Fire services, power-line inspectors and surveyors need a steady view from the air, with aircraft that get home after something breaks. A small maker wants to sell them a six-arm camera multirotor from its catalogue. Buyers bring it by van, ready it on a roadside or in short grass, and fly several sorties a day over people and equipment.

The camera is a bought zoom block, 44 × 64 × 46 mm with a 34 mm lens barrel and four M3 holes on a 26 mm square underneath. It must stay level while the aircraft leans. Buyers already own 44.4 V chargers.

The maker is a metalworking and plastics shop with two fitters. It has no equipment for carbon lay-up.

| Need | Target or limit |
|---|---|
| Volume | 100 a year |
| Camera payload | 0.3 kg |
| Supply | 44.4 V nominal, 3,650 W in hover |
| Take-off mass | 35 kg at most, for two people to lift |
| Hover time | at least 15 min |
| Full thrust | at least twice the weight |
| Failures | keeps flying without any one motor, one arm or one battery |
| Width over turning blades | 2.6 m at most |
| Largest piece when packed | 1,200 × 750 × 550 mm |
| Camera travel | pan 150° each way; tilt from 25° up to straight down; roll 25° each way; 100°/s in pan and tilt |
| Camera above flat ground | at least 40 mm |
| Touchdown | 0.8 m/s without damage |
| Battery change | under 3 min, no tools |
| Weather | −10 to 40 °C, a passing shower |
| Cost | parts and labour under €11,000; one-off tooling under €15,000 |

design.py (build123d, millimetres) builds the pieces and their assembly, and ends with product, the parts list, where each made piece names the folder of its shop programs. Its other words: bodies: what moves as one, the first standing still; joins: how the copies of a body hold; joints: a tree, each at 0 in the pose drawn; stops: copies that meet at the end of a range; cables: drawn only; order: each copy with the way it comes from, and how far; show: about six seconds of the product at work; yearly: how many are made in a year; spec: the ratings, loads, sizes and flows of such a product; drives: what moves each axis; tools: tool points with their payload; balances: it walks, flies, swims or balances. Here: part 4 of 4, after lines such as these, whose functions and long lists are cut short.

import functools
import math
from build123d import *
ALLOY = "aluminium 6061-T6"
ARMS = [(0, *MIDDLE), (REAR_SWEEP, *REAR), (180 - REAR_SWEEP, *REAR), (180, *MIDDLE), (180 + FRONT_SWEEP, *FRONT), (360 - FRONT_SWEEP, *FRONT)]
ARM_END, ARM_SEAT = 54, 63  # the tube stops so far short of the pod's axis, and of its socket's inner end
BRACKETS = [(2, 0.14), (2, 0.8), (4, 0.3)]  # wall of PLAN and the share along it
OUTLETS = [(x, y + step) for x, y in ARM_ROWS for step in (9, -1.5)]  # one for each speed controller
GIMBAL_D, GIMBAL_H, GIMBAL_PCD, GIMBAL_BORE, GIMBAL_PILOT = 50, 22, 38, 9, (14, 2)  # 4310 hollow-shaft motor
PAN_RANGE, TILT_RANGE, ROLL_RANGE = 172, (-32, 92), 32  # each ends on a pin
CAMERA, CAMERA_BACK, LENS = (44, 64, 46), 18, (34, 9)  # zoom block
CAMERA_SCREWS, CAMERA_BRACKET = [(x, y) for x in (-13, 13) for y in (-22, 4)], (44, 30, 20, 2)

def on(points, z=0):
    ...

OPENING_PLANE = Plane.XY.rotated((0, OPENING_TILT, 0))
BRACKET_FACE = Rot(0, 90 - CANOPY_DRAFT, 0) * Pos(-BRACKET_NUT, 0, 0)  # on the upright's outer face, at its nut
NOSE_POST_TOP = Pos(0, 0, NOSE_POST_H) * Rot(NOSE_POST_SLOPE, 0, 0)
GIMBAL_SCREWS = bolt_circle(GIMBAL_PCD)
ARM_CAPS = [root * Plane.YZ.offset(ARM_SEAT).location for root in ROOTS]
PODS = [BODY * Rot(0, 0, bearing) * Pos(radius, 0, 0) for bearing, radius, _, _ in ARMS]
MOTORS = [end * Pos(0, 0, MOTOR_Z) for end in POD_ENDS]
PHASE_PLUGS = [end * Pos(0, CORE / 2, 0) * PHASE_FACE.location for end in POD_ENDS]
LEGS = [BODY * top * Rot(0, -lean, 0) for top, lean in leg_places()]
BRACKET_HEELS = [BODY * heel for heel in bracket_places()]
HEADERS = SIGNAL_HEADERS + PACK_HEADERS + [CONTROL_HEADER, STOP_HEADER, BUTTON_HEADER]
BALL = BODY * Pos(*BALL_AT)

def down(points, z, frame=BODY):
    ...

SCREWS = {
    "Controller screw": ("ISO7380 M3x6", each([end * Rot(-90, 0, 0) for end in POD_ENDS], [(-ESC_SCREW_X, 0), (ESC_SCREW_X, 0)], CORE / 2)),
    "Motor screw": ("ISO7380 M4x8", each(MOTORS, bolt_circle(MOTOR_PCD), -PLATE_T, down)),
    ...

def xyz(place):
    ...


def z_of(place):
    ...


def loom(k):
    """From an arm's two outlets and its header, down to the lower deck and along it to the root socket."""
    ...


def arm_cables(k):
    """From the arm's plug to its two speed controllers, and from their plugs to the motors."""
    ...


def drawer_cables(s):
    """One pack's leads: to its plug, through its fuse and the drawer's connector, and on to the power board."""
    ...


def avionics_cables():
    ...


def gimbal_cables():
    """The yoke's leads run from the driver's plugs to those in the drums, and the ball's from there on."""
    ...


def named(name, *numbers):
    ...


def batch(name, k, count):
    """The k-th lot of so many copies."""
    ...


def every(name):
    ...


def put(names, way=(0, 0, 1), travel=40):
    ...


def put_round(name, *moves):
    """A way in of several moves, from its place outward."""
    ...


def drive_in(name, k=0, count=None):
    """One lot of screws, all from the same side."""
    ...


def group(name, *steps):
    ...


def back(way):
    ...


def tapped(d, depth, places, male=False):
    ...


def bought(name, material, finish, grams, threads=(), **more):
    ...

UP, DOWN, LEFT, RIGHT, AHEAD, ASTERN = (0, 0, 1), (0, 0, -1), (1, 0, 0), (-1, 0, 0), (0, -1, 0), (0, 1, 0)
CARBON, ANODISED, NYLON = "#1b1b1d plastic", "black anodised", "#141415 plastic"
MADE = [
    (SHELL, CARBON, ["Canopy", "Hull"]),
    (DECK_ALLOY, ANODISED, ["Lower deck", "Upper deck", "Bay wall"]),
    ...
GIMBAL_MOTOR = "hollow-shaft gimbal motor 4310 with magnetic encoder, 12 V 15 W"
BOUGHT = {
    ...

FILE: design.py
    "Drum connector": bought("keyed wire-to-wire connector, mated, 3 A", "PA6", "white plastic", 1.2),
    "Gimbal stator": bought(GIMBAL_MOTOR, ALLOY, ANODISED, 30, tapped(3, 5.5, down(GIMBAL_SCREWS, 0, Pos()))),
    "Gimbal windings": bought(GIMBAL_MOTOR, "copper", "copper", 52),
    "Gimbal bearing": bought(GIMBAL_MOTOR, "bearing steel 100Cr6", "steel", 3),
    "Gimbal rotor": bought(GIMBAL_MOTOR, ALLOY, ANODISED, 42, tapped(3, 5.2, on(GIMBAL_SCREWS, GIMBAL_H))),
    "Camera": bought("zoom camera block with inertial sensor, 12 V 4 W", "ABS", NYLON, 150, tapped(3, 5.5, down(CAMERA_SCREWS, -CAMERA[2] / 2, Pos()))),
    "Cable bush": bought("nylon cable bush for a 10 mm hole", "PA6", NYLON, 0.2),
    "Window": bought("coated glass window 42 x 2", "glass", "clear", 7),
    **{name: {"bought": size, "finish": "blackened steel"} for name, (size, _) in SCREWS.items()},
}

TUBES = ["Arm-1", "Rear arm-1", "Rear arm-2", "Arm-2", "Front arm-1", "Front arm-2"]
SOCKETS = batch("Arm socket", 0, 4) + batch("Front socket", 0, 2)
UPPER_PROPELLERS = [f"{hand} propeller-{n}" for n in (1, 2, 3) for hand in ("CCW", "CW")]
LOWER_PROPELLERS = [f"{hand} propeller-{n}" for n in (4, 5, 6) for hand in ("CW", "CCW")]
WEBS = batch("Bay wall", 0, 2) + ["Bulkhead-1"] + batch("Short rib", 0, 6) + batch("Side rib", 0, 2)
LEG_SOCKETS = batch("Front leg socket", 0, 2) + batch("Rear leg socket", 0, 2)
LEG_TUBES = batch("Front leg", 0, 2) + batch("Rear leg", 0, 2)
ROTORS = [f"{end} rotor {k + 1}" for k in range(len(ARMS)) for end in ("upper", "lower")]
SPIN = [1, -1, -1, 1] * 3  # neighbours, and the two of a pod, turn opposite ways
GIMBAL_AXES = [("pan", "frame", UP, [-PAN_RANGE, PAN_RANGE], 120), ("tilt", "pan", LEFT, list(TILT_RANGE), 120), ("roll", "tilt", ASTERN, [-ROLL_RANGE, ROLL_RANGE], 60)]
GIMBAL_STOPS = [["Pan stop pin-1", "Pan stop screw-1"], ["Rear shell-1", "Tilt stop pin-1"], ["Camera bracket-1", "Roll stop pin-1"]]


def gimbal_motor(k, rotor=True):
    return [f"Gimbal stator-{k + 1}", f"Gimbal windings-{k + 1}", *batch("Gimbal bearing", k, 2)] + rotor * [f"Gimbal rotor-{k + 1}"]


def arm_steps(k):
    n, out = k + 1, z_of(PODS[k] * Rot(0, 90, 0))
    motors = [group(f"motor {e + 1}", put(f"Motor plate-{e + 1}"),
                    put([f"Motor {part}-{e + 1}" for part in ("base", "windings", "bell")] + batch("Motor bearing", e, 2), z_of(MOTORS[e])), drive_in("Motor screw", e, 4)) for e in (2 * k, 2 * k + 1)]
    steps = [put(f"Pod core-{n}"), put(batch("Speed controller", k, 2), out, 90), drive_in("Controller screw", 2 * k, 2), drive_in("Controller screw", 2 * k + 1, 2),
             put(batch("Pod pillar", k, 4), UP, 60), put(TUBES[k], back(out), 80), put(f"Crush sleeve-{n}", back(out), 100), put(f"@arm cap {n}", back(out), 30), put(f"Sleeve-{n}", out, 125)]
    for e, end, way in ((2 * k + 1, "Upper", UP), (2 * k + 2, "Lower", DOWN)):
        steps += [put(f"@motor {e}", way), put_round(f"Phase plug-{e}", (z_of(PHASE_PLUGS[e - 1]), 24.5), (way, 80)),
                  put(batch(f"{end} standoff", k, 4), way), put(f"{end} ring-{n}", way), drive_in(f"{end} ring screw", k, 4)]
    steps += [put(f"Upper hub-{n}"), drive_in("Upper hub screw", k, 4)]
    return [*motors, group(f"arm cap {n}", put(f"Arm cap-{n}"), put(f"Arm plug-{n}", out)), group(f"arm {n}", *steps), put(f"@arm {n}", out, ARMS[k][3] - ARM_SEAT + 25),
            drive_in("Arm bolt", k, 1), put(f"Arm nut-{n}", DOWN, 20), put(f"Collar-{n}", UP, 80), put(f"Jaw-{n}", DOWN, 20), drive_in("Collar screw", k, 2)]


def socket_steps(k):
    return group(f"socket {k + 1}", put(SOCKETS[k]), put(f"Root socket-{k + 1}", back(z_of(ARM_CAPS[k])), 70), drive_in("Root screw", k, 2), put(batch("Deck pillar", k, 4), UP, 70))


def leg_steps(k):
    way = back(z_of(LEGS[k]))
    return [put(f"Leg plate-{k + 1}"), put(LEG_SOCKETS[k], way, 90), drive_in("Leg bolt", k, 4), put(LEG_TUBES[k], way, 70), drive_in("Leg cross screw", k, 1), put(f"Foot-{k + 1}", way, 50)]


def bracket_steps(k):
    nuts = batch("Clinch nut", k, 3)
    return group(f"bracket {k + 1}", put(f"Canopy bracket-{k + 1}"), put(nuts[0], back(z_of(BRACKET_HEELS[k] * BRACKET_FACE)), 5), put(nuts[1:], UP, 5))


ORDER = [
    *[socket_steps(k) for k in range(len(ARMS))],
    group("power board", put("Power board-1"), put(batch("Main terminal", 0, 4) + batch("Arm power socket", 0, len(OUTLETS)) + batch("Signal connector", 0, len(HEADERS)) + ["Service socket-1"])),
    group("bulkhead", put("Bulkhead-1"), put("Bulkhead plug-1", ASTERN), drive_in("Plug screw")),
    group("gimbal plate", put("Gimbal plate-1"), put(["Gimbal driver-1", *batch("Cable bush", 0, 2)]), drive_in("Driver screw"), drive_in("Pan stop screw"), put("Pan stop nut-1")),
    group("latch", put("Drawer latch-1"), put(batch("Latch insert", 0, 2), UP, 8)),
    *[group(f"latch post {n}", put(f"Latch post-{n}"), put(f"Thread insert-{n}", ASTERN, 12)) for n in (1, 2)],
    put("Lower deck-1"), put(batch("Runner tape", 0, 3)), put(batch("Runner", 0, 3) + ["Deck grommet-4"]), put("@latch", DOWN), drive_in("Latch screw"), put(batch("Hull post", 0, 6), DOWN), drive_in("Hull post screw"),
    *[put(f"@socket {k + 1}", UP, 70) for k in range(len(ARMS))],
    put(batch("Deck pillar", 6, 4), UP, 70), put("@latch post 1", UP, 70), put("@latch post 2", UP, 70), drive_in("Lower deck screw"),
    put(batch("Bay wall", 0, 2), UP, 70), put("@bulkhead", UP, 70),
    put("Board bar-1", DOWN), put(batch("Board post", 0, 5)), drive_in("Power board screw"), put("@power board", UP, 70), put(batch("Cover post", 0, 4) + ["Board nut-1"]),
    # All that lies between the decks is wired and tied while the frame is open
    put(batch("Main lug", 0, 4)), drive_in("Lug screw"), put(batch("Lug boot", 0, 4)), put(["Service plug-1", *batch("Arm power plug", 0, len(OUTLETS))], UP, 70),
    {"put": batch("Cable tie", 0, 6), "in_place": "tied"}, put(batch("Short rib", 0, 6) + batch("Side rib", 0, 2), UP, 70),
    put(batch("Damper", 0, 4)), drive_in("Lower damper screw"), put("@gimbal plate", UP, 70), drive_in("Upper damper screw"), put(batch("Leg post", 0, 4), UP, 70),
    put(batch("Leg brace", 0, 2), UP, 70),

    *[bracket_steps(k) for k in range(2 * len(BRACKETS))],
    *[group(f"nose post {n}", put(f"Nose post-{n}"), put(f"Post insert-{2 * n - 1}", z_of(NOSE_POST_TOP), 8), put(f"Post insert-{2 * n}", DOWN, 8)) for n in (1, 2)],
    group("converter board", put("Converter board-1"), put(batch("Terminal block", 0, 4))),
    group("converter", put("Converter case-1"), put(named("Case grommet", 2, 3, 4, 5), LEFT, 10), put(["Thermal pad-1", *batch("Board spacer", 1, 4)]), put("@converter board"),
          put(batch("Module post", 1, 4), DOWN), drive_in("Module board screw", 1, 4), put("Heat sink-1"), drive_in("Sink screw")),
    group("upper deck", put("Upper deck-1"), put(named("Runner tape", 4, 5), DOWN), put(named("Runner", 4, 5), DOWN), put(batch("Deck grommet", 0, 3)), put("Cover gasket-1"),
          *[put(f"@bracket {k + 1}") for k in range(2 * len(BRACKETS))], drive_in("Bracket screw"),
          put("@nose post 1"), put("@nose post 2"), drive_in("Nose post screw"), put("@converter"), put(batch("Module post", 0, 4)), drive_in("Module post screw"),
          put(named("Deck pillar", 29, 30)), drive_in("Mast screw"), put("Satellite receiver-1"), drive_in("Compass screw"),
          put(["Controller pad-1", "Command receiver-1", "Stop receiver-1"]), put("Flight controller-1"), put("Power button-1", DOWN), put("Switch nut-1")),
    put("@upper deck", UP, 70), drive_in("Upper deck screw"),
    group("cover", put("Board cover-1"), put(named("Case grommet", 6, 7))), put("@cover"), drive_in("Cover screw"),
    *[step for k in range(len(ARMS)) for step in arm_steps(k)],
    group("radio case", put("Radio case-1"), put("Case grommet-1", RIGHT), put("Aerial splitter-1", AHEAD)),
    put("@radio case", UP, 70), put(["Thermal pad-2", *batch("Board spacer", 0, 4)], UP, 60), put("Video radio-1", UP, 60), drive_in("Module board screw", 0, 4), put("Radio lid-1"), drive_in("Lid screw"),
    group("hull", put("Hull-1"), put(batch("Aerial", 0, 2))), put("@hull", DOWN, 160), drive_in("Hull screw"),
    *[step for k in range(len(LEGS)) for step in leg_steps(k)],

    # The camera's head is built and tried on the bench, and goes on with four screws and four plugs
    group("trunnion", put("Trunnion-1"), put("Cable bush-3", RIGHT), put("Cable bush-4", LEFT)),
    group("bezel", put("Bezel-1"), put("Window-1", ASTERN, 10)),
    group("front shell", put("Front shell-1"), put(named("Shell insert", 2, 3), ASTERN, 8), put("@bezel", AHEAD, 20)),
    group("rear shell", put("Rear shell-1"), put("Shell insert-1", AHEAD, 8)),
    group("camera", put(gimbal_motor(2)), put("Camera bracket-1", AHEAD), drive_in("Roll rotor screw"), put("Camera-1"), drive_in("Camera screw")),
    group("ball", put("Cradle-1"), put(gimbal_motor(1), LEFT), drive_in("Tilt rotor screw"), put(["Trunnion inner ring-1", "Trunnion outer ring-1"], RIGHT, 15), put("@trunnion", RIGHT),
          put("@camera", UP, 60), drive_in("Roll stator screw"), put("Roll stop pin-1", ASTERN, 32), put("@rear shell", ASTERN, 90), drive_in("Shell mount screw"), put("@front shell", AHEAD, 90),
          drive_in("Shell screw", 0, 1), put(named("Shell screw", 2, 3), ASTERN, 60)),
    group("head", put("Yoke-1"), put("Yoke insert-1", LEFT, 8), put("Yoke insert-2", RIGHT, 8), put("Pan stop pin-1", UP, 20), put(gimbal_motor(0)), drive_in("Pan rotor screw"),
          put("@ball", DOWN, 120), put([*batch("Drum dowel", 0, 2), "Tilt stop pin-1", "Drum connector-1"], LEFT, 30), put([*batch("Drum dowel", 1, 2), "Drum connector-2"], RIGHT, 30),
          drive_in("Drum screw", 0, 4), drive_in("Drum screw", 1, 4), put("Side cap-1", LEFT, 20), put("Side cap-2", RIGHT, 20), drive_in("Side cap screw", 0, 1), drive_in("Side cap screw", 1, 1)),
    put("@head", DOWN, 80), drive_in("Pan stator screw"), put(batch("Driver plug", 0, 4), AHEAD, 10),

    group("canopy", put("Canopy-1"), put("Opening rim-1", z_of(OPENING_PLANE.location))),
    put("@canopy", UP, 200), *[drive_in("Canopy screw", k, 1) for k in range(len(SCREWS["Canopy screw"][1]))],
    put(UPPER_PROPELLERS), put(batch("Hub cap", 0, 6)), drive_in("Hub cap screw"),
    put(batch("Lower hub", 0, 6), DOWN), put(LOWER_PROPELLERS, DOWN), put(batch("Lower cap", 0, 6), DOWN), drive_in("Lower hub screw"),
    group("hatch", put("Hatch-1"), put(batch("Hatch insert", 0, 4), AHEAD, 8)),
    *[group(f"guide {k + 1}", put(f"Drawer guide-{k + 1}"), put(batch("Guide insert", k, 2), ASTERN, 8)) for k in range(2)],
    group("drawer", put("Tray-1"), put("@hatch", ASTERN), drive_in("Hatch screw"), put("Drawer socket-1", AHEAD), drive_in("Socket screw"),
          put("@guide 1", AHEAD), put("@guide 2", AHEAD), drive_in("Guide screw"), put([*batch("Pack socket", 0, 2), "Main fuse-1", "Bow handle-1"], UP, 70), drive_in("Tray screw"), drive_in("Handle screw"),
          put(batch("Pack mat", 0, 8), UP, 70), put(batch("Pack stop", 0, 2), UP, 70), put(batch("Battery pack", 0, 2), UP, 70),
          {"put": batch("Strap", 0, 4), "in_place": "tied"}, *[put_round(name, (ASTERN, 6), (UP, 70)) for name in batch("Pack plug", 0, 2)]),
    put("@drawer", ASTERN, 490), put(batch("Thumb screw", 0, 2), ASTERN, 25),
]

product = {
    "name": "Six-arm camera multirotor",
    "yearly": 100,
    "pieces": {**{name: {"folder": name.lower().replace(" ", "_"), "material": material, "finish": finish} for material, finish, names in MADE for name in names}, **BOUGHT},
    "bodies": {
        "frame": ["Lower deck-1"],
        **{ROTORS[2 * k]: [f"Motor bell-{2 * k + 1}", f"Upper hub-{k + 1}", f"Hub cap-{k + 1}", UPPER_PROPELLERS[k], *batch("Upper hub screw", k, 4), *batch("Hub cap screw", k, 6)] for k in range(len(ARMS))},
        **{ROTORS[2 * k + 1]: [f"Motor bell-{2 * k + 2}", f"Lower hub-{k + 1}", f"Lower cap-{k + 1}", LOWER_PROPELLERS[k], *batch("Lower hub screw", k, 4)] for k in range(len(ARMS))},
        "pan": ["Yoke-1", "Gimbal rotor-1", "Trunnion-1", *batch("Cable bush", 1, 2), *gimbal_motor(1, False), *every("Pan rotor screw"), *every("Drum screw"), *every("Side cap screw"),
                "Trunnion inner ring-1", "Pan stop pin-1", "Tilt stop pin-1", *batch("Drum dowel", 0, 4), *[name for part in ("Side cap", "Yoke insert", "Drum connector") for name in batch(part, 0, 2)]],
        "tilt": ["Cradle-1", "Gimbal rotor-2", "Front shell-1", "Rear shell-1", "Bezel-1", "Window-1", *gimbal_motor(2, False), "Trunnion outer ring-1", "Roll stop pin-1", *batch("Shell insert", 0, 3),
                 *every("Tilt rotor screw"), *every("Roll stator screw"), *every("Shell mount screw"), *every("Shell screw")],
        "roll": ["Camera bracket-1", "Gimbal rotor-3", "Camera-1", *every("Roll rotor screw"), *every("Camera screw")],
    },
    "joins": [
        ["Opening rim-1", "Canopy-1", "glue"],
        *[[f"Pod core-{k + 1}", tube, "glue"] for k, tube in enumerate(TUBES)],
        *[[pillar_name, f"Pod core-{k + 1}", "glue"] for k in range(len(ARMS)) for pillar_name in batch("Pod pillar", k, 4)],
        *[[f"Crush sleeve-{k + 1}", tube, "glue"] for k, tube in enumerate(TUBES)],
        *[[pillar_name, name, "glue"] for k, name in enumerate(SOCKETS) for pillar_name in batch("Deck pillar", k, 4)],
        *[[f"Arm cap-{k + 1}", held, "glue"] for k, tube in enumerate(TUBES) for held in (tube, f"Arm plug-{k + 1}")],
        # Each collar and its jaw close the socket's tongue on the arm's tube too
        *[[f"Jaw-{k + 1}", name, "clamp"] for k, name in enumerate(SOCKETS)],
        *[[f"Foot-{k + 1}", tube, "glue"] for k, tube in enumerate(LEG_TUBES)],
        *[[name, "Lower deck-1", "glue"] for name in WEBS + batch("Runner tape", 0, 3) + batch("Leg post", 0, 4)],
        *[[name, "Upper deck-1", "glue"] for name in WEBS + named("Runner tape", 4, 5)],
        *[[runner, tape, "glue"] for runner, tape in zip(batch("Runner", 0, 5), batch("Runner tape", 0, 5))],
        # The sockets are bedded in structural epoxy on both decks, and their screws clamp it as it cures
        *[[name, plate, "glue"] for name in SOCKETS for plate in ("Lower deck-1", "Upper deck-1")],
        *[[f"Short rib-{n}", name, "glue"] for name, ribs in ((SOCKETS[0], (1, 2)), (SOCKETS[3], (4, 5))) for n in ribs],
        *[[f"Leg brace-{n}", held, "glue"] for n, post, rib in ((1, 3, 1), (2, 4, 4)) for held in (f"Leg post-{post}", f"Short rib-{rib}")],
        ["Bezel-1", "Front shell-1", "glue"], ["Window-1", "Bezel-1", "glue"],
        # Mats, stops, aerials, pads, the gasket, the drums' connectors, the two radio receivers and the flight controller stick by adhesive film
        *[[name, "Tray-1", "glue"] for name in batch("Pack mat", 0, 8) + batch("Pack stop", 0, 2)],
        *[[name, "Hull-1", "glue"] for name in batch("Aerial", 0, 2)],
        *[[name, "Upper deck-1", "glue"] for name in ("Controller pad-1", "Command receiver-1", "Stop receiver-1", "Cover gasket-1")],
        *[[name, "Yoke-1", "glue"] for name in batch("Drum connector", 0, 2)],
        ["Thermal pad-1", "Converter case-1", "glue"], ["Thermal pad-2", "Radio case-1", "glue"], ["Flight controller-1", "Controller pad-1", "glue"],
        # Clinch nuts swage into their sheet, and knurled inserts are melted into their holes
        *[[nut, f"Canopy bracket-{k + 1}", "press"] for k in range(2 * len(BRACKETS)) for nut in batch("Clinch nut", k, 3)],
        *[[name, f"Nose post-{k + 1}", "press"] for k in range(2) for name in batch("Post insert", k, 2)],
        *[[name, seat, "press"] for seat, names in (("Hatch-1", batch("Hatch insert", 0, 4)), ("Yoke-1", batch("Yoke insert", 0, 2)), ("Drawer latch-1", batch("Latch insert", 0, 2)),
                                                    ("Drawer guide-1", batch("Guide insert", 0, 2)), ("Drawer guide-2", batch("Guide insert", 1, 2))) for name in names],
        *[[f"Shell insert-{n}", shell, "press"] for n, shell in ((1, "Rear shell-1"), (2, "Front shell-1"), (3, "Front shell-1"))],
        *[[name, "Yoke-1", "glue"] for name in ("Pan stop pin-1", "Tilt stop pin-1", *batch("Drum dowel", 0, 4))], ["Roll stop pin-1", "Cradle-1", "press"],
        ["Trunnion outer ring-1", "Cradle-1", "glue"],
        *[[name, seat, "glue"] for k, seat in enumerate(("Gimbal plate-1", "Trunnion-1")) for name in batch("Cable bush", k, 2)],
        # Of a signal connector only the header is soldered; its latched plug is drawn with it
        *[[name, "Power board-1", "solder"] for name in batch("Main terminal", 0, 4) + batch("Arm power socket", 0, len(OUTLETS)) + batch("Signal connector", 0, len(HEADERS)) + ["Service socket-1"]],
        *[[f"Lug boot-{n}", f"Main terminal-{n}", "clamp"] for n in range(1, 5)],
        *[[name, "Converter board-1", "solder"] for name in batch("Terminal block", 0, 4)],
        # Plugs hold by their sprung contacts, and straps by hook and loop
        *[[f"Pack plug-{n}", f"Pack socket-{n}", "press"] for n in (1, 2)],
        *[[f"{plug}-{n}", f"{socket}-{n}", "press"] for plug, socket in (("Arm power plug", "Arm power socket"), ("Phase plug", "Speed controller")) for n in range(1, len(OUTLETS) + 1)],
        *[[name, "Gimbal driver-1", "press"] for name in batch("Driver plug", 0, 4)], ["Service plug-1", "Service socket-1", "press"],
        *[[f"Strap-{n}", held, "tie"] for n in range(1, 5) for held in (f"Battery pack-{(n + 1) // 2}", "Tray-1")],
        ["Tray-1", "Drawer latch-1", "snap"],
        *[[name, "Lower deck-1", "tie"] for name in batch("Cable tie", 0, 6)],
    ],
    "joints": [*[{"name": name, "type": "hinge", "on": "frame", "moves": name, "at": xyz(motor), "axis": UP} for name, motor in zip(ROTORS, MOTORS)],
               *[{"name": name, "type": "hinge", "on": parent, "moves": name, "at": xyz(BALL), "axis": axis, "range": travel} for name, parent, axis, travel, _ in GIMBAL_AXES]],
    "stops": [{"joint": name, "at": end, "between": pair} for (name, _, _, travel, _), pair in zip(GIMBAL_AXES, GIMBAL_STOPS) for end in travel],
    # A 100 rpm/V motor gives 0.095 N m an ampere, at 17 A without a break. Hovering on twelve propellers takes 1 N m at 2550 rpm, and 1.55 N m with one arm dead.
    "drives": [*[{"joint": name, "by": [f"Motor base-{e + 1}", f"Motor bell-{e + 1}"], "rated": 1.6, "peak": 2.5, "speed": 4000 * 6} for e, name in enumerate(ROTORS)],
               *[{"joint": axis[0], "by": [f"Gimbal stator-{k + 1}", f"Gimbal rotor-{k + 1}"], "rated": 0.25, "peak": 0.5, "speed": axis[4]} for k, axis in enumerate(GIMBAL_AXES)]],
    "tools": [{"on": "Camera-1", "at": xyz(BALL), "payload_kg": 0.3}],
    "balances": True,
    # 44.4 V, 82 A hovering and 316 A with every drive at its peak: two packs side by side, either of which holds a hover. Each has its own plug,
    #   175 A fuse, pair of the drawer's poles, 25 mm2 leads and two terminals on the power board, and reports cells, current and heat on the CAN bus.
    #   A long press on the power button closes or opens the packs' main switches; the motors are armed only by radio, from outside the rotors' reach.
    #   The stop receiver's contact opens both main switches, and so cuts every drive. A broken button or stop lead changes nothing in flight.
    #   Each speed controller (26 A peak) has its own 30 A fuse, XT60 outlet and 2.5 mm2 pair through the arm's plug, and feeds its motor by a
    #   three-pole plug; a CAN lead runs to the first controller of each arm and on to the second.
    # 44.4 V, 2 A: the power board's XT30 outlet, fused at 10 A, to the converter, whose three regulators have a fuse each.
    # 12 V, 5 A each from two regulators: the video radio (1 A); the gimbal driver (4.1 A), which has a plugged lead to each of its
    #   three motors with their encoders, and one to the camera. Video returns from the driver to the radio, and leaves by the splitter and two aerials.
    # 5 V, 5 A from the converter: the flight controller (1 A), which feeds and reads the satellite receiver and the command receiver,
    #   and has a lead each to the power board's CAN bus and the gimbal driver.
    # 5 V, 5 A from the power board's own regulator: the flight controller's second input, by its CAN lead, and the stop receiver.
    "cables": [*[cable for k in range(len(ARMS)) for cable in loom(k) + arm_cables(k)], *drawer_cables(1), *drawer_cables(-1), *avionics_cables(), *gimbal_cables()],
    "order": ORDER,
    "show": [{"move": {**{name: way * 540 * (k + 1) for name, way in zip(ROTORS, SPIN)}, "pan": pan, "tilt": tilt, "roll": roll}, "seconds": 1.5, "steady": True}
             for k, (pan, tilt, roll) in enumerate([(60, 25, 20), (0, 85, 0), (-110, 35, -20), (0, 0, 0)])],
    # At full power an upper propeller pulls 72 N and the one in its wash 43 N, so twelve give 2.3 times the weight; 1.33 kWh last about 18 minutes in a hover.
    "spec": {"grams": 26000, "volts": 44.4, "watts": 3650,
             "loads": [{"on": f"{hub} hub-{n}", "newtons": pull, "way": UP} for hub, pull in (("Upper", 72), ("Lower", 43)) for n in (1, 2, 6)]},
}
